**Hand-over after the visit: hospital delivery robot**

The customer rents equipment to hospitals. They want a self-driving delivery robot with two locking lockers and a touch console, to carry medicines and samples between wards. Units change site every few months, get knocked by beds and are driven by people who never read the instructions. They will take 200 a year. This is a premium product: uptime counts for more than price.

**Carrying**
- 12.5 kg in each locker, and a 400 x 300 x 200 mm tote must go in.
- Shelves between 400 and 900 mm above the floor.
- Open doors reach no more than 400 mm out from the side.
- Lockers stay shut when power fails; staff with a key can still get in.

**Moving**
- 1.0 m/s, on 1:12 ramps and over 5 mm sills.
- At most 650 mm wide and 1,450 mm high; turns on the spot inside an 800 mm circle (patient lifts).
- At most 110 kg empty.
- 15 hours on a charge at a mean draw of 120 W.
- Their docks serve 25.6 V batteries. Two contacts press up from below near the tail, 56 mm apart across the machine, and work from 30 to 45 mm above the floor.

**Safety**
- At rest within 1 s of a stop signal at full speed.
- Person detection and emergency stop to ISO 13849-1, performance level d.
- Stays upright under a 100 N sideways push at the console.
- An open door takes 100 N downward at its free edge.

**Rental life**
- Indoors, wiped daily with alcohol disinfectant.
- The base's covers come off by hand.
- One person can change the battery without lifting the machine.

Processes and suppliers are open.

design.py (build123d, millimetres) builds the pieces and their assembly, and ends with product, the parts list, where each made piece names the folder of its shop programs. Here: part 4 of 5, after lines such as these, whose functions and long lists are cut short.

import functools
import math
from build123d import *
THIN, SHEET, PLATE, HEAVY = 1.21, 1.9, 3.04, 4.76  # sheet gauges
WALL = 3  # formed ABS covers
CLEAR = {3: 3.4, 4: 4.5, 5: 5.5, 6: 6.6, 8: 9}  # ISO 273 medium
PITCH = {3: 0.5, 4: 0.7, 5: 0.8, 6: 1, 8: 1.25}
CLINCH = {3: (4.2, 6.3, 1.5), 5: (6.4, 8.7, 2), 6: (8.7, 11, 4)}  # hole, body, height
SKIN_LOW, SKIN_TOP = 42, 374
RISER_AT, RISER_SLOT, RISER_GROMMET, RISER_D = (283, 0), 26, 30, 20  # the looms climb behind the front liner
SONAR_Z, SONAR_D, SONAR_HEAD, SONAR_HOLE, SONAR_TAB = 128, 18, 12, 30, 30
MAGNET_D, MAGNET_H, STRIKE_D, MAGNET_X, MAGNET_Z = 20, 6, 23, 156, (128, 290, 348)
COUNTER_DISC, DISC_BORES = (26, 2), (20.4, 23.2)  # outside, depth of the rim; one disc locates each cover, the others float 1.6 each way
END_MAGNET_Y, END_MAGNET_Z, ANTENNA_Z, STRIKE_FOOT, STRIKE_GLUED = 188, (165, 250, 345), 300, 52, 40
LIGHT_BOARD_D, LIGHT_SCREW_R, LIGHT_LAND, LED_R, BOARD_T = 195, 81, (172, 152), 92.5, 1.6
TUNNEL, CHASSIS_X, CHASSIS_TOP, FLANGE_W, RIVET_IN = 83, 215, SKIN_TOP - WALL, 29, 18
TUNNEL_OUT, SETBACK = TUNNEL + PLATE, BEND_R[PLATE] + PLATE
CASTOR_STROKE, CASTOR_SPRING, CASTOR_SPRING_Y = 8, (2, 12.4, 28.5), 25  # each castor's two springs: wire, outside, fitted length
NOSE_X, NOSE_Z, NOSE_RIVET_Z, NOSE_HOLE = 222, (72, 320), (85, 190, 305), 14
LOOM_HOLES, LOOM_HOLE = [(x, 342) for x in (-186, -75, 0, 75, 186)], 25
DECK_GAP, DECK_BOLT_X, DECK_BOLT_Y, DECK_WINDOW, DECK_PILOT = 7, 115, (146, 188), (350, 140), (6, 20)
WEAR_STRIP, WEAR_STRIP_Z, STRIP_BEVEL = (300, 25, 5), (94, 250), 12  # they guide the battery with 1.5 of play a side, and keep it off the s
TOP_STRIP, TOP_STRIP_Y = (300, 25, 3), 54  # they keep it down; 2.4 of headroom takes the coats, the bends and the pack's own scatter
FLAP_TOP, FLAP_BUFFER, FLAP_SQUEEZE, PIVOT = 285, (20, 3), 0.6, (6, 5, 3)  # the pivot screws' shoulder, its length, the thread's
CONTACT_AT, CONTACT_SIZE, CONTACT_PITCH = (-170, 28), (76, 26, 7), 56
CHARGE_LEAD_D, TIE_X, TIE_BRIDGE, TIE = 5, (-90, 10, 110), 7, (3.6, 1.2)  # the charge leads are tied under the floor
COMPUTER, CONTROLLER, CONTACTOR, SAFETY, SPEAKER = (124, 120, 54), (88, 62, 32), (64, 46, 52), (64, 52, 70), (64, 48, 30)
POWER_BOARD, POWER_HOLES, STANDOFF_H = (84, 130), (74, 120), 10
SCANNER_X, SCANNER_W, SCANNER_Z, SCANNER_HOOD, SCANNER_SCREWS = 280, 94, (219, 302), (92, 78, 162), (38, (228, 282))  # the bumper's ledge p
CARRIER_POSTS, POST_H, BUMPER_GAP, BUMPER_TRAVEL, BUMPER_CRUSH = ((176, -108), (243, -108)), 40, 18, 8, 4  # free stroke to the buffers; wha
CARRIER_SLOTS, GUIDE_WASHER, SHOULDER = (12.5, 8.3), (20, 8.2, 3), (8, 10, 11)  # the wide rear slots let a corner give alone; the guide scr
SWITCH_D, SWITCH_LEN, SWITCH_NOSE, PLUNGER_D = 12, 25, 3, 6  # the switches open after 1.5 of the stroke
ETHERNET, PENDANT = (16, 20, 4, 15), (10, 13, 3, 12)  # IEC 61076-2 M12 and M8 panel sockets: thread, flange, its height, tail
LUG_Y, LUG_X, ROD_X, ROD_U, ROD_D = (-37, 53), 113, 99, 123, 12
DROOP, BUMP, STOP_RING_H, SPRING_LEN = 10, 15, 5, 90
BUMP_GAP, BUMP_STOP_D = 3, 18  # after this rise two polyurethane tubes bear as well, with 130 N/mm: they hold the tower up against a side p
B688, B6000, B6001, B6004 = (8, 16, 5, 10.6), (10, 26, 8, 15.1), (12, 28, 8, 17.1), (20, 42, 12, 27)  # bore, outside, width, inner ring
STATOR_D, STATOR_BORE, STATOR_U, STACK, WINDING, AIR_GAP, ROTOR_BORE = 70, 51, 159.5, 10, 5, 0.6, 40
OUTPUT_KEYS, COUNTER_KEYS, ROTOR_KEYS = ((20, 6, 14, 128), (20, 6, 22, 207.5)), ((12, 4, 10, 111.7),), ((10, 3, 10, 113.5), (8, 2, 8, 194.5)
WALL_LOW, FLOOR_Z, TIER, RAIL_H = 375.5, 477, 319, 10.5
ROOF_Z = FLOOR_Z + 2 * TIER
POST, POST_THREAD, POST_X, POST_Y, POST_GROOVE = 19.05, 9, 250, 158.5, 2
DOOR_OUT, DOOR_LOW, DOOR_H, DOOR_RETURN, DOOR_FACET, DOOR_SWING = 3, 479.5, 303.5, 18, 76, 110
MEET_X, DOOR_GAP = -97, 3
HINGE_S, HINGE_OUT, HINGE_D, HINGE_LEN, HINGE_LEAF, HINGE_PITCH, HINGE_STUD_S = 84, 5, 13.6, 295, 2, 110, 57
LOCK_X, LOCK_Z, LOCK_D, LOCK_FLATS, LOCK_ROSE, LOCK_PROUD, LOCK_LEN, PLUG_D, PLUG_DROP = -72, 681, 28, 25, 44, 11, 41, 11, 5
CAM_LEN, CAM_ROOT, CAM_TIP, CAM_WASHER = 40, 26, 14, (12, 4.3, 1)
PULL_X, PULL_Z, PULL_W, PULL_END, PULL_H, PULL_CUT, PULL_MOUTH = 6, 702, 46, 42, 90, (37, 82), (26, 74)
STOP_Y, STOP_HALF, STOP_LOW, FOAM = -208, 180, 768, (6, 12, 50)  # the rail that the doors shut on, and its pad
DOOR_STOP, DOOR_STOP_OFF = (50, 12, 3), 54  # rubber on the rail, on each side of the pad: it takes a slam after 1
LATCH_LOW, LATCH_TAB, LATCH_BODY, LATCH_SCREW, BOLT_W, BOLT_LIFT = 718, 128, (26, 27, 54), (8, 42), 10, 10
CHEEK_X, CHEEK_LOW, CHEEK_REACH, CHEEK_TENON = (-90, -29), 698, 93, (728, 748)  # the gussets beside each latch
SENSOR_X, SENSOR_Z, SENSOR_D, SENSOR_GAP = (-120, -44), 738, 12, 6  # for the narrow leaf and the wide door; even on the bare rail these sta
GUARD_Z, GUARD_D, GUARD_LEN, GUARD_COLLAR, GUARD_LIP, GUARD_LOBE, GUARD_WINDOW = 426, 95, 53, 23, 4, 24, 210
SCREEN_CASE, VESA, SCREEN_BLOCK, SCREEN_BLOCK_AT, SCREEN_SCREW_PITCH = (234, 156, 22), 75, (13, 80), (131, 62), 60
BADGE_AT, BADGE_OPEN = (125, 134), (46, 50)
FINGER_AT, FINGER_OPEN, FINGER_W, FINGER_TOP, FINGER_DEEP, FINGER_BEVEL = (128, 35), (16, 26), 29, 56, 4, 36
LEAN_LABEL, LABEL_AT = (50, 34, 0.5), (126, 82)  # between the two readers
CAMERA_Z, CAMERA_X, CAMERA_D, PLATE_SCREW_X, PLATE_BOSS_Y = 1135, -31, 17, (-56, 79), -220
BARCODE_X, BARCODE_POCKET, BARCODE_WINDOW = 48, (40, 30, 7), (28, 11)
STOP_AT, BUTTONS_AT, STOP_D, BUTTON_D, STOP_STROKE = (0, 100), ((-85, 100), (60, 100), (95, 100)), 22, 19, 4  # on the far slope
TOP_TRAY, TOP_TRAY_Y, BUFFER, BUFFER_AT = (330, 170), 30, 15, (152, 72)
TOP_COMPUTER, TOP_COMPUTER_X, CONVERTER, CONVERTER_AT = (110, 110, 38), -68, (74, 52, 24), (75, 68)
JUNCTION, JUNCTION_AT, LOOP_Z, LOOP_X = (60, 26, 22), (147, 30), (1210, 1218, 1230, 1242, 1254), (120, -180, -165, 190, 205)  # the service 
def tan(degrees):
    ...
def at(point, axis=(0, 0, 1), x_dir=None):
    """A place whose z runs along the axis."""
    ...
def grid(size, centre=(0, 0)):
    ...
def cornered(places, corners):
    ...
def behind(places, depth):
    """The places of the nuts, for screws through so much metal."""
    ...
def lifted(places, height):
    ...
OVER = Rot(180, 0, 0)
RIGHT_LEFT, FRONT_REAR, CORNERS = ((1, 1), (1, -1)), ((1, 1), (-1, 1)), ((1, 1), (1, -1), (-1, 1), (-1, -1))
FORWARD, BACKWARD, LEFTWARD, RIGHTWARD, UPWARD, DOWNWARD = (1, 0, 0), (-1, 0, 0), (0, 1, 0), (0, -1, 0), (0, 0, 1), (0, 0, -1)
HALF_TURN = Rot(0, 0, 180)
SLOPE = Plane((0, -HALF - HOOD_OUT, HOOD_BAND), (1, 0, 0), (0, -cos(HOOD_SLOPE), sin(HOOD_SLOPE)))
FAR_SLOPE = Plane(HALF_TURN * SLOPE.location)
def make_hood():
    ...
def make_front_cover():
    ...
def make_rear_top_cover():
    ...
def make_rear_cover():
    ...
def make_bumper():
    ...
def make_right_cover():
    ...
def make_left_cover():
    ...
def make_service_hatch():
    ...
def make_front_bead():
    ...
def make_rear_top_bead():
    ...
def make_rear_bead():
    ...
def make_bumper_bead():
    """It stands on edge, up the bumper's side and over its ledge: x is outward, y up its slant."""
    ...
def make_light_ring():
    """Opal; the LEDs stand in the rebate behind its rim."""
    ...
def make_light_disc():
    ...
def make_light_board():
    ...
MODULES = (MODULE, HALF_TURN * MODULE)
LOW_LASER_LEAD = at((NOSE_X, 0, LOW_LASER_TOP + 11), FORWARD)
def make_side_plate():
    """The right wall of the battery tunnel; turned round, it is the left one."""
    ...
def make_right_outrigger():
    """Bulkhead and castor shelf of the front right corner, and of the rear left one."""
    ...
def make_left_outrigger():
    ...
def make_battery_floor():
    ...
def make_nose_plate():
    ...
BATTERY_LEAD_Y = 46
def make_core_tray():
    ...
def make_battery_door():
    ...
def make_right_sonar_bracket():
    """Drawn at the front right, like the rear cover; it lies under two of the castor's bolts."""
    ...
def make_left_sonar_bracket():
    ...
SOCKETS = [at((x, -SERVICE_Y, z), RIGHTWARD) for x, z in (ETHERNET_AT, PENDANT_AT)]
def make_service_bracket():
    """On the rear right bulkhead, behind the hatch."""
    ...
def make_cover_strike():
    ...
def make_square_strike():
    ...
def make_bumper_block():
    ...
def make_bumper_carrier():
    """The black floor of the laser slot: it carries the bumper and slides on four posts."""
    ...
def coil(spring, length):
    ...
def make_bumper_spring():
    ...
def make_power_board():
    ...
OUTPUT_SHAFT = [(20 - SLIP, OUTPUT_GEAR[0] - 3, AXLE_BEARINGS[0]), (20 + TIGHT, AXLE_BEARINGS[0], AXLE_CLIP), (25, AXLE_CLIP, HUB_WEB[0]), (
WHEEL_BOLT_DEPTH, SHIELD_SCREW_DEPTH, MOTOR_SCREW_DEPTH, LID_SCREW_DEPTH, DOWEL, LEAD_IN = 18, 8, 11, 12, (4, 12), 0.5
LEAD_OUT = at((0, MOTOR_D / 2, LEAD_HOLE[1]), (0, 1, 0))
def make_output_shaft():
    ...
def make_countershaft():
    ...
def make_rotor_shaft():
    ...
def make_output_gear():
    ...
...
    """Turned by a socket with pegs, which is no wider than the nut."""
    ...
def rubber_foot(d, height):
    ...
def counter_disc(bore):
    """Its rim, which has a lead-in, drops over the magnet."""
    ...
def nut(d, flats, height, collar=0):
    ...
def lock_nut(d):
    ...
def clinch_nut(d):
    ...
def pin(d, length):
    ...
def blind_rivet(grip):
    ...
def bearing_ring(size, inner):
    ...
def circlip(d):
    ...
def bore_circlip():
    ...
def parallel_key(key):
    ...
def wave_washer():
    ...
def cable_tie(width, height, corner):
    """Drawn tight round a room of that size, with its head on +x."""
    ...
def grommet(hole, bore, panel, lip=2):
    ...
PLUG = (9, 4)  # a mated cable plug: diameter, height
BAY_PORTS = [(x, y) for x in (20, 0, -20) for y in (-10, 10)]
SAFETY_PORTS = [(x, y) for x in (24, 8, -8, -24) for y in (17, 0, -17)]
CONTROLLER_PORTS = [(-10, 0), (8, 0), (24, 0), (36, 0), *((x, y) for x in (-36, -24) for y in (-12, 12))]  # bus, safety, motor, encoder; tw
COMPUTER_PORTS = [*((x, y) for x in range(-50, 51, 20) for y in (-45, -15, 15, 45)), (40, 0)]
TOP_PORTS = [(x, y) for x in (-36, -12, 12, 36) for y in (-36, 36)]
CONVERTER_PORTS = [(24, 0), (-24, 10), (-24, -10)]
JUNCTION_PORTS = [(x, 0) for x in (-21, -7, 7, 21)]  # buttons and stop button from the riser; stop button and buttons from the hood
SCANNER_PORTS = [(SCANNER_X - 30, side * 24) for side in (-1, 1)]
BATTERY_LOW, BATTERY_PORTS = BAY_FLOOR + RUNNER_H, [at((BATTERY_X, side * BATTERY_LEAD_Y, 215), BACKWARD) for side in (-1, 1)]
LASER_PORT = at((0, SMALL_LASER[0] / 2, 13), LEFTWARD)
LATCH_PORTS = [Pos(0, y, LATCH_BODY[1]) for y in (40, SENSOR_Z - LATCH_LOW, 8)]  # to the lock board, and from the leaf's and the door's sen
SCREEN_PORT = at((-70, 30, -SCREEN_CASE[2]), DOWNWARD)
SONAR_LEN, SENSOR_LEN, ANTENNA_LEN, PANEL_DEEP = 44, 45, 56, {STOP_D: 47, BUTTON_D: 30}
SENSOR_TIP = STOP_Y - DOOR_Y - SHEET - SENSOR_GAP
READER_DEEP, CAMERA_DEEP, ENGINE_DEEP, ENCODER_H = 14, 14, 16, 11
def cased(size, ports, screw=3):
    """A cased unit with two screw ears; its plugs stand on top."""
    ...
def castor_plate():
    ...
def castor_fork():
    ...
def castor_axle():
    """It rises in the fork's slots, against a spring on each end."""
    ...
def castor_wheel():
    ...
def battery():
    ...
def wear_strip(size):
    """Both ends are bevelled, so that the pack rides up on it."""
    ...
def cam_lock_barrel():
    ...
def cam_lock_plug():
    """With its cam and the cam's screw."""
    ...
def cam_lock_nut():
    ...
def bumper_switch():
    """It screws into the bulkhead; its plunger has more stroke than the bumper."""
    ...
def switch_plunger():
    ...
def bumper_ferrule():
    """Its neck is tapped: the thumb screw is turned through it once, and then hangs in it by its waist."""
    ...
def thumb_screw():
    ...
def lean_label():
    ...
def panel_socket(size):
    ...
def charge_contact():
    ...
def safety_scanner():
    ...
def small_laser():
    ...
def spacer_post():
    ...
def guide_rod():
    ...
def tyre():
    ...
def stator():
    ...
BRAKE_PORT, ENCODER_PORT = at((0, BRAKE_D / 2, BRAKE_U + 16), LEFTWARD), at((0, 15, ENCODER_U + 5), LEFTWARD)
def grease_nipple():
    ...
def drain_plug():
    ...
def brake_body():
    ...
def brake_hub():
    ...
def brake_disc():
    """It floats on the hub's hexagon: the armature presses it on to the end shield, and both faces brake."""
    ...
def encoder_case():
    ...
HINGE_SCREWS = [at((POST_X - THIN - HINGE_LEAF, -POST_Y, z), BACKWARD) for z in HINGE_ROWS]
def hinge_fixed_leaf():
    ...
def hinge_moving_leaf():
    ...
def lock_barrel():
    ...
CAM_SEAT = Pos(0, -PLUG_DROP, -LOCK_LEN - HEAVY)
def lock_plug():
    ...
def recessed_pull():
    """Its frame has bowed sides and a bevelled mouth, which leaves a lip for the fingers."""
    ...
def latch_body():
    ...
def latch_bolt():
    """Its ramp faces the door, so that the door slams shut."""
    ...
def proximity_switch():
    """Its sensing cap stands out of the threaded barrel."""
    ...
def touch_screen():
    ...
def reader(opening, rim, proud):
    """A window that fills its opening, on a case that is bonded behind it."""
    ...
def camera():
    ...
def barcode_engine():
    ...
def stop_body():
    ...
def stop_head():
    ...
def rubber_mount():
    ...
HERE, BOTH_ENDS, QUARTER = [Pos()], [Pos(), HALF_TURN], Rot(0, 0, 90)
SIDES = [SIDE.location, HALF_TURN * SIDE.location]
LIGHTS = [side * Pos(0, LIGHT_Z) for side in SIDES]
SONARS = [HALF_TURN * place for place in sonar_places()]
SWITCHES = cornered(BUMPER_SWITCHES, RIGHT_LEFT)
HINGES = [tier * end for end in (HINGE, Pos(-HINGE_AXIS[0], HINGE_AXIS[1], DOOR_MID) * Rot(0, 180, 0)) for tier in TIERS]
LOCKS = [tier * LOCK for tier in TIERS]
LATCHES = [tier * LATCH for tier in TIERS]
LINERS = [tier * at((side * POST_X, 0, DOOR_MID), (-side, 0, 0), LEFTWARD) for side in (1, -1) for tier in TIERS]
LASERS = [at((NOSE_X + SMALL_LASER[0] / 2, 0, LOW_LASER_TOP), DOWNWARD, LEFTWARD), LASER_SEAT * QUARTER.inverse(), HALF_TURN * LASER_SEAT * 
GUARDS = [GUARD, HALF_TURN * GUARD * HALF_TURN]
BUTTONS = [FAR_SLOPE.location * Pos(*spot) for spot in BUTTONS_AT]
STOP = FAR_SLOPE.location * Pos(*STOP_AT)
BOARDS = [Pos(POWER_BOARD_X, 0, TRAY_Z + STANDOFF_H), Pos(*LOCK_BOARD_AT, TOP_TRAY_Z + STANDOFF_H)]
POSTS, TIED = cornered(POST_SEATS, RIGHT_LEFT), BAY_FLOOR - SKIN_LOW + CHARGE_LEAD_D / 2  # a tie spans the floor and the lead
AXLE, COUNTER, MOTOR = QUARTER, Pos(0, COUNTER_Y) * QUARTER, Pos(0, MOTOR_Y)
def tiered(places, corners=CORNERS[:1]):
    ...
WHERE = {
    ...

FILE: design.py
    "Locker floor": HERE, "Middle floor": HERE, "Roof": HERE, "End wall": BOTH_ENDS, "Back wall": [HALF_TURN],
    "Riser grommet": [Pos(*RISER_AT, FLOOR_Z + k * TIER) for k in range(3)], "Loom tie": [Pos(*RISER_AT, z + 2 + TIE[0] / 2) for z in (DECK_TOP, ROOF_Z)],
    "Lock rail": TIERS, "Door gasket": [tier * at((MEET_X, STOP_Y, DOOR_LOW + DOOR_H - 2), RIGHTWARD, FORWARD) for tier in TIERS],
    "Latch cheek": [tier * Pos(x, 0) for tier in TIERS for x in CHEEK_X], "Leaf sensor": tiered([LEAF_SENSOR]), "Door sensor": tiered([DOOR_SENSOR]), "Sensor nut": tiered([LEAF_SENSOR, DOOR_SENSOR]),
    "Door stop": [tier * at((MEET_X + side * DOOR_STOP_OFF, STOP_Y, DOOR_LOW + DOOR_H - 2), RIGHTWARD, FORWARD) for tier in TIERS for side in (-1, 1)],
    "Laser plate": BOTH_ENDS, "Laser plate screw": [end * screw for end in BOTH_ENDS for screw in LASER_PLATE_SCREWS],
    "Laser bracket": BOTH_ENDS, "Plinth panel": BOTH_ENDS, "Laser guard": GUARDS, "Guard cap": lifted(GUARDS, GUARD_LEN),
    "Plinth screw": cornered(PLINTH_SCREWS, CORNERS), "Plinth clinch nut": behind(cornered(PLINTH_SCREWS, CORNERS), 2 * SHEET),
    "Liner": LINERS, "Liner screw": tiered([at((POST_X - THIN, POST_Y, z), BACKWARD) for z in HINGE_ROWS], FRONT_REAR),
    "Latch body": LATCHES, "Latch bolt": LATCHES, "Latch screw": behind([latch * hole for latch in LATCHES for hole in LATCH_HOLES], PLATE),
    # doors
    "Wide door": TIERS, "Narrow leaf": TIERS, "Edge strip": TIERS, "Strip stud": tiered(STRIP_STUDS), "Strip nut": lifted(tiered(STRIP_STUDS), THIN + SHEET),
    "Hinge fixed leaf": HINGES, "Hinge moving leaf": HINGES, "Hinge screw": tiered(HINGE_SCREWS, FRONT_REAR),
    "Weld stud": tiered(HINGE_STUDS, FRONT_REAR), "Hinge nut": lifted(tiered(HINGE_STUDS, FRONT_REAR), HINGE_LEAF),
    "Pull": [tier * DOOR * Pos(PULL_X, PULL_Z) for tier in TIERS], "Door lining": TIERS,
    "Lock barrel": LOCKS, "Lock plug": LOCKS, "Lock nut": behind(LOCKS, SHEET),
    "Lock cam": [lock * CAM_SEAT for lock in LOCKS], "Cam washer": [lock * CAM_SEAT * OVER for lock in LOCKS], "Cam screw": [lock * CAM_SEAT * OVER * Pos(0, 0, CAM_WASHER[2]) for lock in LOCKS],
    # console
    "Hood": HERE, "Hood block": HOOD_BLOCKS, "Hood insert": [block * OVER for block in HOOD_BLOCKS], "Hood screw": behind(HOOD_BLOCKS, SHEET),
    "Touch screen": [SCREEN], "Screen gasket": [SCREEN], "Screen clamp": [CLAMP], "Screen block": SCREEN_BLOCKS, "Screen top block": [TOP_BLOCK], "Screen insert": CLAMP_INSERTS,
    "Screen screw": [*[CLAMP * Pos(*spot) * OVER for spot in grid((VESA, VESA))], *lifted(CLAMP_INSERTS, SHEET)],
    "Lean label": [SLOPE.location * Pos(*LABEL_AT)], "Badge reader": [SLOPE.location * Pos(*BADGE_AT, -WALL)], "Fingerprint reader": [SLOPE.location * Pos(*FINGER_AT, -FINGER_DEEP - WALL)],
    "Camera plate": [PLATE_FACE], "Plate bracket": [Pos(x, 0) for x in PLATE_SCREW_X], "Plate screw": PLATE_SCREWS,
    "Camera": [PLATE_FACE * Pos(CAMERA_X, 0, -WALL)], "Barcode engine": [PLATE_FACE * Pos(*WINDOW_AT, -BARCODE_POCKET[2] - 2)],
    "Button plate": [FAR_SLOPE.offset(-2 * WALL).location], "Stop body": [STOP], "Stop head": [STOP], "Stop nut": behind([STOP], 2 * WALL), "Push button": BUTTONS, "Button nut": behind(BUTTONS, 2 * WALL),
    "Console tray": HERE, "Rubber mount": BUFFERS, "Roof screw": behind(BUFFERS, SHEET), "Mount screw": lifted(BUFFERS, BUFFER + PLATE),
    "Console computer": [TOP_UNITS[0][0]], "Converter": [TOP_UNITS[1][0]], "Hood junction": [TOP_UNITS[2][0]], "Console screw": lifted(TOP_HOLES, 2),
}


def placed(name, piece):
    return [place * piece for place in WHERE[name]]


# ================================================================ words for the product's lists
AL_SHEET, AL_BAR, STEEL, STAINLESS, GEAR_STEEL, LAMINATE = "aluminium 5052-H32", "aluminium 6061-T6", "mild steel S235", "stainless steel 304", "case-hardening steel 16MnCr5", "FR4"
WHITE, BLACK, ZINC, WHITE_PLASTIC, GREY_PLASTIC, BLACK_PLASTIC = "#eeeef4 paint", "black paint", "zinc steel", "#eeeef4 plastic", "#aeb2b8 plastic", "black plastic"
CASTOR = "spring-loaded swivel castor, top plate 77 x 67 for M6, 75 x 25 polyurethane, 75 kg, trail 22, 8 mm stroke from 300 N to 620 N"
MOTOR_NAME = "frameless brushless motor 70 x 10, bore 40, 24 V, 0.75 N m, with Hall sensors"
BRAKE_NAME = "holding brake 1 N m, spring-applied, 24 V 7 W, bore 8, tapped for an encoder"
ENCODER_NAME = "optical kit encoder 30 mm, bore 6, 1000 lines, 5 V"
LATCH_NAME = "solenoid latch 12 V 1 A, 8 N, locked without power, with a switch on the bolt"
SENSOR_NAME = "inductive proximity switch M12 x 1, non-flush, 10 mm on all metals, NPN NO, 10 to 30 V, drop 1.8 V at most"
CAM_LOCK_NAME = "cam lock 19 x 16, cam 35, 2 keys, keyed alike"
SWITCH_NAME = "plunger limit switch M12 x 1, 1 NC with positive opening, 24 V 2 A, 13 mm stroke"
THUMB_NAME = "captive thumb screw M4, knob 12 x 6, waisted, 7 mm retreat, with tapped press-in ferrule for an 8 mm hole"
DISC_NAME = "self-adhesive steel counter disc with rim, 26 x 3.2, bore 23.2"
ETHERNET_NAME = "Ethernet panel socket IEC 61076-2-101, M12 D-coded, panel thread M16 x 1.5, with nut"
PENDANT_NAME = "4-pole panel socket IEC 61076-2-104, M8, 30 V 3 A, panel thread M10 x 0.75, with nut"
HINGE_NAME = "continuous aluminium hinge 295, black, with a stop at 110 degrees"
LOCK_NAME = "key cylinder 28 x 41, quarter turn, with detents"
STOP_NAME = "emergency stop switch with round contact block, 22 mm, latching, 2 NC 3 A"
ALL, RIGHT, LEFT = (0, 1), (0, 2), (1, 2)  # shares of a piece's copies: which one, of how many
WIDE_DOOR, HUNG, KEY = "Wide door, Door lining, Edge strip, Strip stud, Strip nut, Pull, Lock barrel, Lock nut", "Hinge moving leaf, Weld stud, Hinge nut", "Lock plug, Lock cam, Cam washer, Cam screw"


def made(material, finish):
    return {"material": material, "finish": finish}


def standard(code, finish=None):
    return {"bought": code, **({"finish": finish} if finish else {})}


def bought(name, material, finish, grams, *threads):
    return {"bought": name, "material": material, "finish": finish, "grams": grams, **({"threads": list(threads)} if threads else {})}


def rubber(name, grams):
    return bought(name, "rubber", "black rubber", grams)


def clip(name, grams):
    return {**bought(name, "spring steel", "blackened steel", grams), "flexible": True}


def large_washer(d, size):
    outside, bore, thick = size
    return bought(f"large or penny washer ISO7093 M{d}, {outside} x {thick}, zinc steel", STEEL, ZINC, round(0.0062 * (outside**2 - bore**2) * thick, 2))


CABLE_TIE = {**bought("cable tie 3.6 x 140, nylon, 180 N", "PA6", BLACK_PLASTIC, 0.7), "flexible": True}


def keyed(key):
    _, width, length, _ = key
    return bought(f"parallel key DIN6885 A {width} x {width} x {length}, steel C45", "steel C45", "steel", round(0.0072 * width * width * length, 2))


def xyz(vector):
    return [round(v, 4) + 0.0 for v in Vector(vector)]


def male(d, z0, z1, pitch=None):
    return {"male": True, "d": d, "pitch": pitch or PITCH[d], "from": [0, 0, z0], "to": [0, 0, z1]}


def female(*thread):
    return {**male(*thread), "male": False}


def threads_at(places, d, deep):
    return [{"male": False, "d": d, "pitch": PITCH[d], "from": xyz(p.position), "to": xyz((p * Pos(0, 0, -deep)).position)} for p in places]


def numbers(name, share):
    size = len(WHERE[name]) // share[1]
    return range(share[0] * size, (share[0] + 1) * size)


def copies(names, share=ALL):
    return [f"{name}-{k + 1}" for name in names.split(", ") for k in numbers(name, share)]


def joined(names, hosts, how, share=ALL):
    """Each copy with its host: the copies are dealt out to the hosts in order."""
    hosts = copies(hosts) if isinstance(hosts, str) else hosts
    return [[copy, hosts[k * len(hosts) // len(own)], how] for name in names.split(", ") for own in [copies(name, share)] for k, copy in enumerate(own)]


def put(names, way, travel=60, share=ALL):
    """One step; the way is the robot's."""
    return [{"put": copies(names, share), "from": xyz(way), "travel": travel}]


def fit(names, share=ALL, way=UPWARD, travel=40):
    """Steps for each piece in turn; the way is the copy's own, and copies that come the same way share a step. 'a + b' is one unit."""
    steps = []
    for unit in names.split(", "):
        parts, ways = unit.split(" + "), {}
        for k in numbers(parts[0], share):
            place = WHERE[parts[0]][k]
            ways.setdefault(tuple(xyz((place * Pos(way)).position - place.position)), []).extend(f"{part}-{k + 1}" for part in parts)
        steps += [{"put": together, "from": list(heading), "travel": travel} for heading, together in ways.items()]
    return steps


def tied(names):
    return [{"put": copies(names), "in_place": "tied"}]


def steer(names, share, *moves):
    """One step with several straight moves, from its place outward."""
    return [{"put": copies(names, share), "path": [xyz(move) for move in moves]}]


def group(name, *steps):
    return [{"group": name, "steps": [step for run in steps for step in run]}]


def bring(name, way, travel):
    return [{"put": ["@" + name], "from": xyz(way), "travel": travel}]


def module_order(side, share):
    out = MODULES[share[0]].z_axis.direction
    first, second = ((2 * share[0] + k, 4) for k in (0, 1))
    key = {"put": copies("Output key", share), "path": [[0, 0, 3.7], xyz(out * -30)]}
    return [
        *group(f"{side} motor", fit("Motor housing, Front bearing outer + Front bearing inner, Stator", share),
               group(f"{side} rotor", fit("Rotor shaft, Rotor", share, travel=90)), bring(f"{side} rotor", out, 90),
               fit("Back bearing outer + Back bearing inner, Wave washer, End shield, Shield screw, Brake key, Brake hub + Brake disc + Brake body, Brake screw, Encoder case + Encoder disc, Encoder screw, Pinion key", share, travel=60),
               fit("Motor pinion", share, DOWNWARD), fit("Pinion circlip", share)),
        *group(f"{side} shaft", fit("Output shaft", share), fit("Axle bearing outer + Axle bearing inner", second, DOWNWARD, 80), fit("Bearing spacer, Bearing sleeve", share, DOWNWARD, 70),
               fit("Axle bearing outer + Axle bearing inner", first, DOWNWARD, 50)),
        *group(f"{side} axle", fit("Axle housing", share), bring(f"{side} shaft", out, 90), fit("Bore circlip, Axle seal", share, travel=60), [key], fit("Wheel key", share)),
        *group(f"{side} countershaft", fit("Countershaft, Counter key", share), fit("First gear", share, DOWNWARD), fit("Counter circlip, Counter bearing outer + Counter bearing inner", share)),
        *group(f"{side} wheel", fit("Wheel hub, Tyre", share, travel=60)),
        *group(f"{side} carriage", fit("Gear case, Guide bush, Lid dowel", share),
               bring(f"{side} motor", out, 50), fit("Motor screw", share), bring(f"{side} axle", out, 40), fit("Axle screw", share), fit("Output gear", share, DOWNWARD), fit("Output circlip", share),
               bring(f"{side} countershaft", -out, 50), fit("Lid gasket, Gear lid", share, DOWNWARD), fit("Lid screw", share),
               fit("Drain plug, Grease nipple", share),  # the case is then filled through the nipple, and turned by hand until all teeth are wet
               bring(f"{side} wheel", out, 60), fit("Wheel washer, Wheel screw", share)),
        *group(f"{side} module", fit("Drive bracket, Guide rod, Rod screw", share), fit("Droop stop", share, travel=210), bring(f"{side} carriage", UPWARD, 340),
               fit("Bump stop, Wheel spring", share, travel=120), put("Spring seat", UPWARD, 50, share), fit("Top rod screw, Seat screw", share)),
        *bring(f"{side} module", out, 160), *fit("Module washer, Module nut, Module screw", share),
    ]


def chassis_side(side, share, outriggers):
    out = MODULES[share[0]].z_axis.direction
    return group(f"{side} frame", fit("Side plate", share), fit("Module stud", share, DOWNWARD), fit("Module clinch nut, Loom grommet", share),
                 [{"put": [corner], "from": xyz(out), "travel": 60} for corner in outriggers], fit("Outrigger rivet", share), fit("Bumper stud", share, DOWNWARD), fit("Wear strip", share))


def key_cylinder(k):
    share = (k, 2)
    return [*fit("Lock barrel + Lock plug", share, travel=60), *fit("Lock nut", share, travel=50), *fit("Lock cam", share, DOWNWARD), *fit("Cam washer, Cam screw", share)]


def door_order(tier):
    share, wide, narrow = (tier, 2), (tier, 4), (2 + tier, 4)
    hung = lambda leaf: [*fit("Weld stud", leaf), *put("Hinge moving leaf, Hinge fixed leaf", WHERE["Weld stud"][3 * leaf[0]].z_axis.direction, 30, leaf), *fit("Hinge nut", leaf)]
    screwed = lambda leaf, way, door: {**steer("Hinge screw", leaf, (100 * way, 0, 0), (0, -100, 0))[0], "aside": {copy: [0, -160, 0] for copy in copies(door, share) + copies(HUNG, leaf)}}
    return [
        *steer("Latch body, Latch bolt", share, (0, 15, 0), (0, 0, -90), (0, -150, 0)), *fit("Latch screw, Leaf sensor, Door sensor, Sensor nut", share),
        *group(f"narrow leaf {tier + 1}", fit("Narrow leaf", share), hung(narrow)), *bring(f"narrow leaf {tier + 1}", RIGHTWARD, 100), screwed(narrow, 1, "Narrow leaf"),
        *group(f"strip {tier + 1}", fit("Edge strip", share), fit("Strip stud", share, DOWNWARD)),
        *group(f"wide door {tier + 1}", fit("Wide door", share), put("Door lining", LEFTWARD, 40, share), hung(wide), bring(f"strip {tier + 1}", BACKWARD, 20), fit("Strip nut", share), key_cylinder(tier), fit("Pull", share)),
        {**bring(f"wide door {tier + 1}", RIGHTWARD, 100)[0], "aside": {copy: [0, 0, BOLT_LIFT] for copy in copies("Latch bolt", share)}}, screwed(wide, -1, f"{WIDE_DOOR}, {KEY}"),
    ]


def end_cover_order(name, way, strikes, discs, *shares):
    """The discs are stuck to their strikes, and the strikes into the cover, while they sit on the magnets of a jig."""
    inside = [*(step for share in shares for step in put(strikes, -Vector(way), 60, share)), {"put": discs, "from": xyz(-Vector(way)), "travel": 60}]
    outside = [step for share, side in ((RIGHT, -1), (LEFT, 1)) for step in put(f"{name} bead", (0, side * way[0], 0), 20, share)]
    return [*group(f"{name.lower()} cover", fit(f"{name} cover"), inside, outside), *bring(f"{name.lower()} cover", way, 220)]


def side_cover_order(side, share, strikes):
    return [*group(f"{side} light", fit("Light ring, Light disc", share), fit("Light board", share, DOWNWARD), fit("Light screw", share)),
            *group(f"{side} cover", fit(f"{side.title()} cover"), bring(f"{side} light", SIDES[share[0]].z_axis.direction, 30), [{"put": strikes, "from": xyz(-SIDES[share[0]].z_axis.direction), "travel": 20}]),
            *bring(f"{side} cover", SIDES[share[0]].z_axis.direction, 40)]


def joint(name, kind, on, place, axis, span=None, **more):
    return {"name": name, "type": kind, "on": on, "moves": name, "at": xyz(place), "axis": xyz(axis), **({"range": list(span)} if span else {}), **more}


# ================================================================ cables
BEND = 3.2  # radius, in diameters
POWER_PORTS = {"battery": (-22, 44), "charge": (26, 44), "drives": (-22, -44), "computer": (32, -18), "safety": (32, -50), "console": (32, -34)}
LOCK_PORTS = {"supply": (-36, 22), "link": (-36, -20), "lower": (38, 10), "upper": (38, -12)}
LIGHT_PORT = (-50, 25)


def run(d, points, body="frame"):
    """Points and headings along straight legs with round corners."""
    points = [Vector(p) for p in points]
    ways = [(b - a).normalized() for a, b in zip(points, points[1:])]
    marks = [(points[0], ways[0])]
    for corner, before, after in zip(points[1:], ways, ways[1:]):
        reach = BEND * d * tan(before.get_angle(after) / 2)
        marks += [(corner - before * reach, before), (corner + after * reach, after)]
    marks.append((points[-1], ways[-1]))
    return [[body, xyz(point), xyz(way)] for k, (point, way) in enumerate(marks) if k == 0 or (point - marks[k - 1][0]).length > 0.5]


def cable(d, *points, colour="black", onto=None):
    """onto: the body and the port that it reaches by a free loop."""
    end = [[onto[0], xyz(onto[1].position), xyz(-onto[1].z_axis.direction)]] if onto else []
    return {"d": d, "finish": f"{colour} rubber", "through": run(d, points) + end}


def leave(port, lead):
    return port.position, (port * Pos(0, 0, lead)).position


def enter(port, lead):
    return leave(port, lead)[::-1]


def rise(port, z):
    return leave(port, z - port.position.Z)


def drop(port, z):
    return rise(port, z)[::-1]


def plugged(name, size, spot, k=0):
    return WHERE[name][k] * Pos(*spot, size[2] + PLUG[1])


def computer_port(column, row):
    return plugged("Navigation computer", COMPUTER, COMPUTER_PORTS[4 * column + row])


def power_port(name):
    return BOARDS[0] * Pos(*POWER_PORTS[name], BOARD_T)


def homeward(k, y):
    """Rearward along the tunnel in a lane, then across and down to a plug of the safety controller."""
    row, column = divmod(k, 3)
    port, lead, z = safety_port(k), 17 + 10 * row, 354 + 6 * column
    return (-120, y, z), (port.position.X - lead, y, z), *down_to(port, lead, z)


def safety_port(k):
    return plugged("Safety controller", SAFETY, SAFETY_PORTS[k])


def drive_port(k, port):
    return plugged("Motor controller", CONTROLLER, CONTROLLER_PORTS[port], k)


def contactor_port(k):
    return plugged("Contactor", CONTACTOR, BAY_PORTS[k])


def through_wall(hole, side, dx, dz, inside=14, outside=16):
    """Outward through a grommet of a side plate; side is -1 on the right."""
    x, z = LOOM_HOLES[hole]
    return (x + dx, side * (TUNNEL - inside), z + dz), (x + dx, side * (TUNNEL_OUT + outside), z + dz)


def down_to(port, lead, z):
    """Along a level, then down in front of a port that faces along the robot."""
    corner = (port * Pos(0, 0, lead)).position
    return (corner.X, corner.Y, z), *enter(port, lead)

def base_cables():
    battery_data, battery_power = lifted(BATTERY_PORTS, PLUG[1])
    scanner = [Pos(*port, SCANNER_Z[1] + PLUG[1]) for port in SCANNER_PORTS]
    low_laser, charge = LASERS[0] * LASER_PORT * Pos(0, 0, PLUG[1]), power_port("charge")
    ethernet, pendant = (socket * Pos(0, 0, -size[3]) * OVER for socket, size in zip(SOCKETS, (ETHERNET, PENDANT)))
    cables = [
        cable(9, *leave(battery_power, 30), (-206, BATTERY_LEAD_Y, 332), *drop(power_port("battery"), 332), colour="red"),
        cable(4, *leave(battery_data, 26), (-202, -BATTERY_LEAD_Y, 320), (-170, -42, 373), (20, -42, 373), *drop(computer_port(0, 0), 373)),
        cable(4, *rise(power_port("computer"), 362), *drop(computer_port(0, 1), 362), colour="red"),
        cable(4, *rise(power_port("safety"), 330), (LOOM_HOLES[0][0], -50, 338), through_wall(0, -1, 0, -4, outside=24)[1], *down_to(safety_port(1), 17, 338), colour="red"),
        cable(4, *down_to(safety_port(0), 17, 328)[::-1], *down_to(contactor_port(0), 35, 328)),
        cable(4, *rise(computer_port(0, 2), 362), (30, 18, 362), *homeward(8, 18), colour="grey"),
        cable(5, *rise(scanner[0], 360), (215, -70, 360), *homeward(4, -70), colour="yellow"),
        cable(4, *rise(scanner[1], 363), *drop(computer_port(5, 2), 363), colour="green"),
        cable(4, *leave(low_laser, 13), (low_laser.position.X + 13, 0, LOW_LASER_LEAD.position.Z + 2), (204, 0, LOW_LASER_LEAD.position.Z + 2), (204, 0, 363), *drop(computer_port(5, 1), 363), colour="green"),
        cable(5, *leave(ethernet, 50), *through_wall(1, -1, -3.5, 2, 46, 30)[::-1], (-50, -36, 374), (95, -36, 374), *drop(computer_port(3, 1), 374), colour="green"),
        cable(4, *leave(pendant, 44), *through_wall(1, -1, 3, 4, 25, 36)[::-1], (-45, -58, 368), (95, -58, 368), *drop(computer_port(3, 0), 368), colour="grey"),
    ]
    for k, side in enumerate((-1, 1)):
        outer = 3 * k  # the computer's outer row of plugs on this side
        pad = (CONTACT_AT[0] + CONTACT_SIZE[0] / 2, side * CONTACT_AT[1], SKIN_LOW)
        antenna, pole = WHERE["Antenna"][k].position + Vector(43, -7 * side, 0), (charge * Pos(0, side * 3.6)).position
        cables += [cable(CHARGE_LEAD_D, pad, (197, *pad[1:]), (197, side * 30, 367), (-40, side * 30, 367), (pole.X, pole.Y, 367), pole, colour=("black", "red")[k]),
                   cable(3, *rise(computer_port(5, outer), 360), (189, side * 38, 360), *through_wall(4, side, 3, 0), *down_to(plugged("Speaker", SPEAKER, (BAY_PORTS[0][0], 0), k), 22, 342)),
                   cable(3, *rise(computer_port(4, outer), 364), (183, side * 34, 364), *through_wall(4, side, -3, 3, outside=26), (antenna.X, side * 111, ANTENNA_Z), antenna)]
        for j in (0, 1):
            sonar = SONARS[2 * (1 - k) + j] * Pos(0, 0, SONAR_HEAD - SONAR_LEN) * OVER
            foot, lane = (sonar * Pos(0, 0, 11)).position, side * (49 + 4 * j)
            cables.append(cable(3, *leave(sonar, 11), (foot.X, foot.Y, 160), (-278, side * (88 + 5 * j), 220), (-278, side * (88 + 5 * j), 345), (-245, lane, 345), (-200, lane, 365), (-160, lane, 365), (-110, lane, 374), (40, lane, 374),
                                *drop(computer_port(1 + j, outer), 374)))
    return cables


def drive_cables():
    minus, plus = (power_port("drives") * Pos(side * 3.6, 0) for side in (-1, 1))
    cables = [  # single cores of 4 mm2, from drive to drive
        cable(5, *rise(plus, 346), *through_wall(0, 1, -3, 4, 70, 30), *down_to(contactor_port(1), 56, 346), colour="red"),
        cable(5, *rise(drive_port(1, 5), 344), (-120, 62, 344), (LOOM_HOLES[0][0] + 3, 62, 339), through_wall(0, 1, 3, -3, outside=22)[1], *down_to(contactor_port(2), 46, 339), colour="red"),
        cable(5, *rise(drive_port(1, 4), 344), *drop(drive_port(0, 5), 344), colour="red"),
        cable(5, *rise(minus, 353), *drop(drive_port(0, 6), 353)),
        cable(5, *rise(drive_port(0, 7), 344), *drop(drive_port(1, 6), 344)),
    ]
    for k, (name, side) in enumerate((("right", -1), ("left", 1))):
        bus, safety, motor, encoder = (drive_port(k, port) for port in range(4))
        ends = [MODULES[k] * MOTOR * port for port in (LEAD_OUT, BRAKE_PORT * Pos(0, 0, PLUG[1] - 1), ENCODER_PORT)]
        light, inner = LIGHTS[k] * Pos(*LIGHT_PORT, -BOARD_T) * OVER, 1 + k
        near, far = (switch * Pos(0, 0, SWITCH_NOSE - SWITCH_LEN) * OVER for switch in SWITCHES[2 * k:2 * k + 2])
        lead, link = (Pos(0, way * side * 2) * near for way in (-1, 1))
        top = (lead * Pos(0, 0, 10)).position
        cables += [cable(3, *rise(bus, 358), (30, side * 8, 358), *drop(computer_port(1, inner), 360), colour="grey"),
                   cable(4, *rise(safety, 354), (-50, side * 62, 354), *homeward((6, 9)[k], side * 62), colour="yellow"),
                   cable(6, *rise(motor, 346.5), through_wall(2, side, 0, 4.5)[1], colour="orange", onto=(f"{name} suspension", ends[0])),
                   cable(3, *homeward((2, 11)[k], side * 77)[::-1], (-100, side * 70, 337), *through_wall(1, side, 0, -5, 12, 34), onto=(f"{name} suspension", ends[1])),
                   cable(4, *rise(encoder, 340), *through_wall(2, side, 5.5, -2, 22, 44), colour="grey", onto=(f"{name} suspension", ends[2])),
                   cable(3, *rise(computer_port(2, inner), 361), (30, side * 22, 361), (0, side * 48, 336), through_wall(2, side, 0, -6.5)[1], (light.position.X, side * 150, 320), (light.position.X, side * 195, 290), *enter(light, 38)),
                   cable(3, *leave(lead, 10), (top.X, top.Y, 342), *through_wall(3, side, 0, 0, 12, 22)[::-1], (40, side * 76, (354, 360)[k]), *homeward((3, 10)[k], side * (76, 71)[k]), colour="yellow"),
                   cable(3, *leave(link, 10), *enter(far, 10), colour="yellow")]
    return cables


def cabinet_cables():
    x, level = RISER_AT[0], ROOF_Z + 78
    converter = [plugged("Converter", CONVERTER, spot) for spot in CONVERTER_PORTS]
    console = [plugged("Console computer", TOP_COMPUTER, spot) for spot in TOP_PORTS]
    board = {name: BOARDS[1] * Pos(*spot, BOARD_T) for name, spot in LOCK_PORTS.items()}
    back = lambda name, deep, k=0: WHERE[name][k] * Pos(0, 0, -deep) * OVER
    stop = back("Stop body", PANEL_DEEP[STOP_D])
    junction = [plugged("Hood junction", JUNCTION, spot) for spot in JUNCTION_PORTS]
    loop = lambda k, y, plug: ((LOOP_X[k], y, LOOP_Z[k]), (LOOP_X[k], plug.position.Y, LOOP_Z[k]), *drop(plug, LOOP_Z[k]))  # out along one lane, and back over its plug
    cables = [
        cable(5, *rise(power_port("console"), 356), (0, 4, 356), (40, 4, 367), (215, 4, 367), (245, 3, 348), (x - 6, 3, 348), (x - 6, 3, level - 10), (190, 68, level - 10), *drop(converter[0], level - 10), colour="red"),
        cable(5, *rise(computer_port(4, 1), 366), (215, -8, 366), (245, -3, 342), (x - 6, -3, 342), (x - 6, -3, level + 10), (190, 72, level + 10), *drop(console[7], level + 10), colour="green"),
        cable(5, *rise(junction[1], level), (x, 0, level), (x, 0, 334), (215, -64, 354), (180, -65, 366), *homeward(5, -65), colour="yellow"),
        cable(5, *leave(stop * Pos(0, -5), 26), *loop(1, 100, junction[2]), colour="yellow"),
        cable(4, *rise(converter[1], level), *drop(console[5], level), colour="red"),
        cable(3, *rise(converter[2], level - 20), *drop(board["supply"], level - 20), colour="red"),
        cable(3, *rise(console[6], level - 6), *drop(board["link"], level - 6), colour="grey"),
        cable(4, *leave(SCREEN * SCREEN_PORT * Pos(0, 0, PLUG[1]), 40), *loop(0, -70, console[0])),
        cable(3, *leave(back("Badge reader", READER_DEEP), 40), *loop(3, -80, console[3])),
        cable(3, *leave(back("Fingerprint reader", READER_DEEP), 24), (150, -120, level - 28), *loop(4, -20, console[1])),
        cable(3, *leave(back("Camera", CAMERA_DEEP), 110), (-80, -60, level), *drop(console[2], level)),
        cable(3, *leave(back("Barcode engine", ENGINE_DEEP), 100), (-20, -66, level - 4), *drop(console[4], level - 4)),
    ]
    release, on, off = ([back("Push button", PANEL_DEEP[BUTTON_D], k) * Pos(side * 4, 5) for side in (-1, 1)] for k in range(3))
    cables += [cable(3, *leave(off[0], 12), *enter(on[1], 12)), cable(3, *leave(on[0], 28), *enter(release[1], 28)), cable(3, *leave(release[0] * Pos(4, -10), 50), *enter(stop * Pos(0, 5), 33), colour="yellow"),
               cable(4, *leave(release[0], 20), (40, 85, LOOP_Z[2]), *loop(2, 85, junction[3]), colour="grey"),
               cable(4, *rise(junction[0], level - 18), (x + 6, 0, level - 18), (x + 6, 0, 326), (240, 0, 326), (200, 8, 366), *drop(computer_port(6, 0), 366), colour="grey")]
    for k, (name, side) in enumerate((("lower", -1), ("upper", 1))):
        laser, ceiling = LASERS[1 + k] * LASER_PORT * Pos(0, 0, PLUG[1]), CEILING + k * TIER - 5
        latch, leaf_port, door_port = (LATCHES[k] * port * Pos(0, 0, PLUG[1]) for port in LATCH_PORTS)
        up = (*rise(computer_port(4, 2), 362), (215, 12, 362)) if k else (*rise(computer_port(0, 3), 370), (170, -2, 370), (215, -14, 358))
        cables += [cable(4, *up, (245, side * 7.8, 354), (x + 2, side * 7.8, 354), (x + 2, side * 7.8, GUARD_Z), (150, side * 110, GUARD_Z), *enter(laser, 70), colour="green"),
                   cable(3, *leave(back("Leaf sensor", SENSOR_LEN - SENSOR_TIP, k), 43), *enter(leaf_port, 40)),
                   cable(3, *leave(back("Door sensor", SENSOR_LEN - SENSOR_TIP, k), 18), *enter(door_port, 15)),
                   cable(3, *leave(latch, 14), (LOCK_X, -140, ceiling), (LOCK_X, -106, ceiling), (268, -106, ceiling), (x, -50, ceiling - 40), (x + 6, 6 * side, ceiling - 40), (x + 6, 6 * side, ROOF_Z + 50 + 5 * k), *drop(board[name], ROOF_Z + 50 + 5 * k))]
    return cables


if __name__ == "__main__":
    assembly = Compound(children=[
        *placed("Side plate", make_side_plate()),  # Side plate
        *placed("Right outrigger", make_right_outrigger()),  # Right outrigger
        *placed("Left outrigger", make_left_outrigger()),  # Left outrigger
        *placed("Battery door", make_battery_door()),  # Battery door
        *placed("Right sonar bracket", make_right_sonar_bracket()),  # Right sonar bracket
        *placed("Left sonar bracket", make_left_sonar_bracket()),  # Left sonar bracket
        *placed("Battery floor", make_battery_floor()),  # Battery floor
        *placed("Nose plate", make_nose_plate()),  # Nose plate
        *placed("Core tray", make_core_tray()),  # Core tray
        *placed("Outrigger rivet", blind_rivet(PLATE + HEAVY)),  # Outrigger rivet
        *placed("Frame rivet", blind_rivet(2 * PLATE)),  # Frame rivet
        *placed("Loom grommet", grommet(LOOM_HOLE, 19, PLATE)),  # Loom grommet
        *placed("Nose grommet", grommet(NOSE_HOLE, 9, PLATE, 1.5)),  # Nose grommet
        *placed("Module stud", pin(6, 16)),  # Module stud
        *placed("Module clinch nut", clinch_nut(6)),  # Module clinch nut
        *placed("Charge contact", charge_contact()),  # Charge contact
        *placed("Contact screw", button_screw(3, 8)),  # Contact screw
        *placed("Lead tie", cable_tie(TIED, TIE_BRIDGE, 0.1)),  # Lead tie
        *placed("Castor plate", castor_plate()),  # Castor plate
        *placed("Castor fork", castor_fork()),  # Castor fork
        *placed("Castor axle", castor_axle()),  # Castor axle
        *placed("Castor spring", coil(CASTOR_SPRING, CASTOR_SPRING[2])),  # Castor spring
        *placed("Castor wheel", castor_wheel()),  # Castor wheel
        *placed("Castor bolt", cap_screw(6, 20)),  # Castor bolt
        *placed("Castor nut", lock_nut(6)),  # Castor nut
        *placed("Sonar", round_part([(SONAR_D, SONAR_HEAD - SONAR_LEN, 0), (SONAR_D + 3, 0, SONAR_HEAD)], edge=0.5)),  # Sonar
        *placed("Sonar nut", nut(SONAR_D, 24, 4)),  # Sonar nut
        *placed("Cover magnet", round_part([(4, -7, 0), (MAGNET_D, 0, MAGNET_H)], edge=0.3)),  # Cover magnet
        *placed("Rear magnet", round_part([(4, -7, 0), (MAGNET_D, 0, MAGNET_H)], edge=0.3)),  # Rear magnet
        *placed("End magnet", round_part([(4, -7, 0), (MAGNET_D, 0, MAGNET_H)], edge=0.3)),  # End magnet
        *placed("Strike disc", counter_disc(DISC_BORES[1])),  # Strike disc
        *placed("End disc", counter_disc(DISC_BORES[1])),  # End disc
        *placed("Rear disc", counter_disc(DISC_BORES[1])),  # Rear disc
        *placed("Locating disc", counter_disc(DISC_BORES[0])),  # Locating disc
        *placed("Service bracket", make_service_bracket()),  # Service bracket
        *placed("Service screw", button_screw(4, 6)),  # Service screw
        *placed("Ethernet socket", panel_socket(ETHERNET)),  # Ethernet socket
        *placed("Ethernet nut", nut(ETHERNET[0], 19, 3)),  # Ethernet nut
        *placed("Pendant socket", panel_socket(PENDANT)),  # Pendant socket
        *placed("Pendant nut", nut(PENDANT[0], 12, 2.5)),  # Pendant nut
        *placed("Speaker", cased(SPEAKER, [(BAY_PORTS[0][0], 0)], 4)),  # Speaker
        *placed("Safety controller", cased(SAFETY, SAFETY_PORTS, 4)),  # Safety controller
        *placed("Contactor", cased(CONTACTOR, BAY_PORTS, 4)),  # Contactor
        *placed("Bay screw", button_screw(4, 6)),  # Bay screw
        *placed("Antenna", round_part([(4, -6, 0), (14, 0, ANTENNA_LEN)], edge=1)),  # Antenna
        *placed("Safety scanner", safety_scanner()),  # Safety scanner
        *placed("Scanner screw", cap_screw(5, 12)),  # Scanner screw
        *placed("Small laser", small_laser()),  # Small laser
        *placed("Laser screw", cap_screw(4, 10)),  # Laser screw
        *placed("Tray screw", button_screw(5, 10)),  # Tray screw
        *placed("Tray clinch nut", clinch_nut(5)),  # Tray clinch nut
        *placed("Navigation computer", cased(COMPUTER, COMPUTER_PORTS)),  # Navigation computer
        *placed("Motor controller", cased(CONTROLLER, CONTROLLER_PORTS)),  # Motor controller
        *placed("Core screw", button_screw(3, 5)),  # Core screw
        *placed("Power board", make_power_board()),  # Power board
        *placed("Standoff", ring(CLINCH[3][0], 3, STANDOFF_H)),  # Standoff
        *placed("Board screw", button_screw(3, 8)),  # Board screw
        *placed("Battery", battery()),  # Battery
        *placed("Wear strip", wear_strip(WEAR_STRIP)),  # Wear strip
        *placed("Top strip", wear_strip(TOP_STRIP)),  # Top strip
        *placed("Door buffer", rubber_foot(*FLAP_BUFFER)),  # Door buffer
        *placed("Cam lock barrel", cam_lock_barrel()),  # Cam lock barrel
        *placed("Cam lock plug", cam_lock_plug()),  # Cam lock plug
        *placed("Cam lock nut", cam_lock_nut()),  # Cam lock nut
        *placed("Pivot clinch nut", clinch_nut(5)),  # Pivot clinch nut
        *placed("Pivot screw", shoulder_screw(PIVOT, 5, (10, 2.5, 3))),  # Pivot screw
        *placed("Bumper", make_bumper()),  # Bumper
        *placed("Bumper block", make_bumper_block()),  # Bumper block
        *placed("Bumper carrier", make_bumper_carrier()),  # Bumper carrier
        *placed("Bumper insert", round_part([(5, -8, 0)], [(4, -8, 0)])),  # Bumper insert
        *placed("Bumper ferrule", bumper_ferrule()),  # Bumper ferrule
        *placed("Bumper screw", thumb_screw()),  # Bumper screw
        *placed("Bumper post", spacer_post()),  # Bumper post
        *placed("Post nut", nut(6, 10, 3)),  # Post nut
        *placed("Post washer", ring(*GUIDE_WASHER)),  # Post washer
        *placed("Guide washer", ring(*GUIDE_WASHER)),  # Guide washer
        *placed("Guide screw", shoulder_screw(SHOULDER, 6, (13, 5.5, 4))),  # Guide screw
        *placed("Bumper stud", pin(5, 10)),  # Bumper stud
        *placed("Bumper spring", make_bumper_spring()),  # Bumper spring
        *placed("Bumper switch", bumper_switch()),  # Bumper switch
        *placed("Switch plunger", switch_plunger()),  # Switch plunger
        *placed("Switch nut", nut(SWITCH_D, 18, 6)),  # Switch nut
        *placed("Bumper buffer", rubber_foot(20, BUMPER_GAP - BUMPER_TRAVEL)),  # Bumper buffer
        *placed("Bumper bead", make_bumper_bead()),  # Bumper bead
        *placed("Front cover", make_front_cover()),  # Front cover
        *placed("Rear top cover", make_rear_top_cover()),  # Rear top cover
        *placed("Rear cover", make_rear_cover()),  # Rear cover
        *placed("Front bead", make_front_bead()),  # Front bead
        *placed("Rear top bead", make_rear_top_bead()),  # Rear top bead
        *placed("Rear bead", make_rear_bead()),  # Rear bead
        *placed("Right cover", make_right_cover()),  # Right cover
        *placed("Left cover", make_left_cover()),  # Left cover
        *placed("Service hatch", make_service_hatch()),  # Service hatch
        *placed("Cover strike", make_cover_strike()),  # Cover strike
        *placed("Square strike", make_square_strike()),  # Square strike
        *placed("Light ring", make_light_ring()),  # Light ring
        *placed("Light disc", make_light_disc()),  # Light disc
        *placed("Light board", make_light_board()),  # Light board
        *placed("Light screw", button_screw(3, 8)),  # Light screw
        *placed("Drive bracket", make_drive_bracket()),  # Drive bracket
        *placed("Guide rod", guide_rod()),  # Guide rod
        *placed("Rod screw", button_screw(6, 16)),  # Rod screw
        *placed("Top rod screw", button_screw(6, 16)),  # Top rod screw
        *placed("Spring seat", make_spring_seat()),  # Spring seat
        *placed("Seat screw", button_screw(4, 8)),  # Seat screw
        *placed("Droop stop", ring(22, 0.97 * ROD_D, STOP_RING_H)),  # Droop stop
        *placed("Bump stop", ring(BUMP_STOP_D, 0.97 * ROD_D, SPRING_LEN - BUMP_GAP)),  # Bump stop
        *placed("Wheel spring", make_wheel_spring()),  # Wheel spring
        *placed("Guide bush", round_part([(ROD_D + 2 + 0.04, -15, 0)], [(ROD_D + 0.02, -15, 0)])),  # Guide bush
        *placed("Module washer", ring(WASHER[1], WASHER[0], WASHER[2])),  # Module washer
        *placed("Module nut", lock_nut(6)),  # Module nut
        *placed("Module screw", cap_screw(6, 12)),  # Module screw
        *placed("Gear case", make_gear_case()),  # Gear case
        *placed("Gear lid", make_gear_lid()),  # Gear lid
        *placed("Lid gasket", make_lid_gasket()),  # Lid gasket
        *placed("Grease nipple", grease_nipple()),  # Grease nipple
        *placed("Drain plug", drain_plug()),  # Drain plug
        *placed("Axle housing", make_axle_housing()),  # Axle housing
        *placed("Bearing sleeve", make_bearing_sleeve()),  # Bearing sleeve
        *placed("Bearing spacer", make_bearing_spacer()),  # Bearing spacer
        *placed("Motor housing", make_motor_housing()),  # Motor housing
        *placed("Wheel hub", make_wheel_hub()),  # Wheel hub
        *placed("Lid dowel", pin(*DOWEL)),  # Lid dowel
        *placed("Lid screw", button_screw(4, 20)),  # Lid screw
        *placed("Axle screw", cap_screw(5, 16)),  # Axle screw
        *placed("Axle bearing outer", bearing_ring(B6004, inner=False)),  # Axle bearing outer
        *placed("Axle bearing inner", bearing_ring(B6004, inner=True)),  # Axle bearing inner
        *placed("Counter bearing outer", bearing_ring(B688, inner=False)),  # Counter bearing outer
        *placed("Counter bearing inner", bearing_ring(B688, inner=True)),  # Counter bearing inner
        *placed("Front bearing outer", bearing_ring(B6001, inner=False)),  # Front bearing outer
        *placed("Front bearing inner", bearing_ring(B6001, inner=True)),  # Front bearing inner
        *placed("Back bearing outer", bearing_ring(B6000, inner=False)),  # Back bearing outer
        *placed("Back bearing inner", bearing_ring(B6000, inner=True)),  # Back bearing inner
        *placed("Bore circlip", bore_circlip()),  # Bore circlip
        *placed("Axle seal", ring(B6004[1], OUTPUT_SHAFT[2][0], 7)),  # Axle seal
        *placed("Output shaft", make_output_shaft()),  # Output shaft
        *placed("Rotor shaft", make_rotor_shaft()),  # Rotor shaft
        *placed("Countershaft", make_countershaft()),  # Countershaft
        *placed("Output gear", make_output_gear()),  # Output gear
        *placed("First gear", make_first_gear()),  # First gear
        *placed("Motor pinion", make_motor_pinion()),  # Motor pinion
        *placed("Output key", parallel_key(OUTPUT_KEYS[0])),  # Output key
        *placed("Wheel key", parallel_key(OUTPUT_KEYS[1])),  # Wheel key
        *placed("Counter key", parallel_key(COUNTER_KEYS[0])),  # Counter key
        *placed("Pinion key", parallel_key(ROTOR_KEYS[0])),  # Pinion key
        *placed("Brake key", parallel_key(ROTOR_KEYS[1])),  # Brake key
        *placed("Output circlip", circlip(20)),  # Output circlip
        *placed("Counter circlip", circlip(12)),  # Counter circlip
        *placed("Pinion circlip", circlip(10)),  # Pinion circlip
        *placed("Tyre", tyre()),  # Tyre
        *placed("Wheel washer", make_wheel_washer()),  # Wheel washer
        *placed("Wheel screw", button_screw(8, 20)),  # Wheel screw
        *placed("Motor screw", cap_screw(4, 20)),  # Motor screw
        *placed("Stator", stator()),  # Stator
        *placed("Rotor", ring(STATOR_BORE - 2 * AIR_GAP, ROTOR_BORE, STACK + 4)),  # Rotor
        *placed("Wave washer", wave_washer()),  # Wave washer
        *placed("End shield", make_end_shield()),  # End shield
        *placed("Shield screw", cap_screw(3, 16)),  # Shield screw
        *placed("Brake body", brake_body()),  # Brake body
        *placed("Brake hub", brake_hub()),  # Brake hub
        *placed("Brake disc", brake_disc()),  # Brake disc
        *placed("Brake screw", cap_screw(3, 35)),  # Brake screw
        *placed("Encoder case", encoder_case()),  # Encoder case
        *placed("Encoder disc", ring(24, 6, 6)),  # Encoder disc
        *placed("Encoder screw", button_screw(3, 8)),  # Encoder screw
        *placed("Deck", make_deck()),  # Deck
        *placed("Deck spacer", ring(16, CLEAR[6], DECK_GAP)),  # Deck spacer
        *placed("Deck bolt", cap_screw(6, 25)),  # Deck bolt
        *placed("Deck pin", pin(*DECK_PILOT)),  # Deck pin
        *placed("Deck clinch nut", clinch_nut(6)),  # Deck clinch nut
        *placed("Deck grommet", grommet(RISER_GROMMET, 24, HEAVY)),  # Deck grommet
        *placed("Post", make_post()),  # Post
        *placed("Locker floor", make_locker_floor()),  # Locker floor
        *placed("Middle floor", make_middle_floor()),  # Middle floor
        *placed("Roof", make_roof()),  # Roof
        *placed("End wall", make_end_wall()),  # End wall
        *placed("Back wall", make_back_wall()),  # Back wall
        *placed("Lock rail", make_lock_rail()),  # Lock rail
        *placed("Latch cheek", make_latch_cheek()),  # Latch cheek
        *placed("Laser plate", make_laser_plate()),  # Laser plate
        *placed("Laser plate screw", button_screw(4, 8)),  # Laser plate screw
        *placed("Laser bracket", make_laser_bracket()),  # Laser bracket
        *placed("Plinth panel", make_plinth_panel()),  # Plinth panel
        *placed("Laser guard", make_laser_guard()),  # Laser guard
        *placed("Guard cap", make_guard_cap()),  # Guard cap
        *placed("Liner", make_liner()),  # Liner
        *placed("Riser grommet", grommet(RISER_GROMMET, 24, SHEET)),  # Riser grommet
        *placed("Loom tie", cable_tie(RISER_D, RISER_D, RISER_D / 2 - 0.5)),  # Loom tie
        *placed("Door gasket", make_door_gasket()),  # Door gasket
        *placed("Door stop", make_door_stop()),  # Door stop
        *placed("Plinth screw", pan_screw(5, 8)),  # Plinth screw
        *placed("Plinth clinch nut", clinch_nut(5)),  # Plinth clinch nut
        *placed("Liner screw", button_screw(4, 6)),  # Liner screw
        *placed("Latch body", latch_body()),  # Latch body
        *placed("Latch bolt", latch_bolt()),  # Latch bolt
        *placed("Latch screw", button_screw(4, 8)),  # Latch screw
        *placed("Leaf sensor", proximity_switch()),  # Leaf sensor
        *placed("Door sensor", proximity_switch()),  # Door sensor
        *placed("Sensor nut", nut(SENSOR_D, 18, 6)),  # Sensor nut
        *placed("Wide door", make_wide_door()),  # Wide door
        *placed("Narrow leaf", make_narrow_leaf()),  # Narrow leaf
        *placed("Door lining", make_door_lining()),  # Door lining
        *placed("Edge strip", make_edge_strip()),  # Edge strip
        *placed("Strip stud", pin(3, 8)),  # Strip stud
        *placed("Strip nut", lock_nut(3)),  # Strip nut
        *placed("Hinge fixed leaf", hinge_fixed_leaf()),  # Hinge fixed leaf
        *placed("Hinge moving leaf", hinge_moving_leaf()),  # Hinge moving leaf
        *placed("Hinge screw", button_screw(4, 8)),  # Hinge screw
        *placed("Weld stud", round_part([(5.5, 0, 1), (4, 1, 10)])),  # Weld stud
        *placed("Hinge nut", lock_nut(4)),  # Hinge nut
        *placed("Pull", recessed_pull()),  # Pull
        *placed("Lock barrel", lock_barrel()),  # Lock barrel
        *placed("Lock plug", lock_plug()),  # Lock plug
        *placed("Lock nut", ring_nut(LOCK_D, 36, 5)),  # Lock nut
        *placed("Lock cam", make_lock_cam()),  # Lock cam
        *placed("Cam washer", ring(*CAM_WASHER)),  # Cam washer
        *placed("Cam screw", button_screw(4, 10)),  # Cam screw
        *placed("Hood", make_hood()),  # Hood
        *placed("Button plate", make_button_plate()),  # Button plate
        *placed("Hood block", make_hood_block()),  # Hood block
        *placed("Screen block", make_screen_block()),  # Screen block
        *placed("Screen top block", make_screen_top_block()),  # Screen top block
        *placed("Camera plate", make_camera_plate()),  # Camera plate
        *placed("Hood insert", round_part([(5, -8, 0)], [(4, -8, 0)])),  # Hood insert
        *placed("Screen insert", round_part([(5, -8, 0)], [(4, -8, 0)])),  # Screen insert
        *placed("Hood screw", button_screw(4, 10)),  # Hood screw
        *placed("Screen screw", button_screw(4, 8)),  # Screen screw
        *placed("Touch screen", touch_screen()),  # Touch screen
        *placed("Screen gasket", make_screen_gasket()),  # Screen gasket
        *placed("Screen clamp", make_screen_clamp()),  # Screen clamp
        *placed("Badge reader", reader(BADGE_OPEN, 4, WALL)),  # Badge reader
        *placed("Fingerprint reader", reader(FINGER_OPEN, 3, WALL - 0.5)),  # Fingerprint reader
        *placed("Lean label", lean_label()),  # Lean label
        *placed("Plate bracket", make_plate_bracket()),  # Plate bracket
        *placed("Plate screw", button_screw(3, 10)),  # Plate screw
        *placed("Camera", camera()),  # Camera
        *placed("Barcode engine", barcode_engine()),  # Barcode engine
        *placed("Stop body", stop_body()),  # Stop body
        *placed("Stop head", stop_head()),  # Stop head
        *placed("Stop nut", nut(STOP_D, 27, 6)),  # Stop nut
        *placed("Push button", round_part([(BUTTON_D, -PANEL_DEEP[BUTTON_D], 0), (22, 0, 2), (14.5, 2, 2.3)], edge=0.5)),  # Push button
        *placed("Button nut", nut(BUTTON_D, 22, 3)),  # Button nut
        *placed("Console tray", make_console_tray()),  # Console tray
        *placed("Rubber mount", rubber_mount()),  # Rubber mount
        *placed("Roof screw", button_screw(4, 5)),  # Roof screw
        *placed("Mount screw", button_screw(4, 6)),  # Mount screw
        *placed("Console computer", cased(TOP_COMPUTER, TOP_PORTS)),  # Console computer
        *placed("Converter", cased(CONVERTER, CONVERTER_PORTS)),  # Converter

        *placed("Hood junction", cased(JUNCTION, JUNCTION_PORTS)),  # Hood junction
        *placed("Console screw", button_screw(3, 5)),  # Console screw
        *placed("Lock board", make_lock_board()),  # Lock board
    ])

    pieces = {
        # chassis
        "Side plate": made(AL_SHEET, BLACK),
        "Right outrigger": made(AL_SHEET, BLACK),
        "Left outrigger": made(AL_SHEET, BLACK),
        "Battery door": made(AL_SHEET, BLACK),
        "Right sonar bracket": made(AL_SHEET, BLACK),
        "Left sonar bracket": made(AL_SHEET, BLACK),
        "Battery floor": made(STEEL, BLACK),
        "Nose plate": made(STEEL, BLACK),
        "Core tray": made(STEEL, BLACK),
        "Outrigger rivet": {**bought("sealed blind rivet 4.8 mm, dome head, aluminium, for 6 to 8 mm of sheet", AL_SHEET, "aluminium", 1.4), "set": True},
        "Frame rivet": {**bought("sealed blind rivet 4.8 mm, dome head, aluminium, for 6 to 8 mm of sheet", AL_SHEET, "aluminium", 1.4), "set": True},
        "Loom grommet": rubber("rubber grommet for a 25 mm hole, 25 x 19, 3 mm panel", 3),
        "Nose grommet": rubber("rubber grommet for a 14 mm hole, 14 x 9, 3 mm panel", 1),
        "Module stud": standard("STUD M6x16"),
        "Module clinch nut": standard("CLINCH M6"),
        "Charge contact": bought("charge contact pad 40 A, copper in an insulating carrier", "PA6", "copper", 45),
        "Contact screw": standard("ISO7380 M3x8 with thread lock"),
        "Lead tie": CABLE_TIE,
        "Castor plate": bought(CASTOR, STEEL, ZINC, 153),
        "Castor fork": bought(CASTOR, STEEL, ZINC, 185),
        "Castor axle": bought(CASTOR, STEEL, ZINC, 57),
        "Castor spring": bought(CASTOR, "spring steel", ZINC, 6),
        "Castor wheel": bought(CASTOR, "PA6", "grey plastic", 87),
        "Castor bolt": standard("ISO4762 M6x20"),
        "Castor nut": standard("ISO7040 M6"),
        "Sonar": bought("ultrasonic range sensor M18, 5 m, 12 V 0.3 W", "PBT-GF30", BLACK_PLASTIC, 22, male(SONAR_D, 0, -20, 1)),
        "Sonar nut": bought("sensor lock nut M18 x 1", "PA6", BLACK_PLASTIC, 1, female(SONAR_D, 0, 4, 1)),
        "Cover magnet": bought("neodymium pot magnet 20 x 6 with M4 stud, 90 N", STEEL, ZINC, 11, male(4, 0, -7)),
        "Rear magnet": bought("neodymium pot magnet 20 x 6 with M4 stud, 90 N", STEEL, ZINC, 11, male(4, 0, -7)),
        "End magnet": bought("ferrite pot magnet 20 x 6 with M4 stud, 30 N", STEEL, ZINC, 10, male(4, 0, -7)),
        "Strike disc": bought(DISC_NAME, STEEL, ZINC, 6.6),
        "End disc": bought(DISC_NAME, STEEL, ZINC, 6.6),
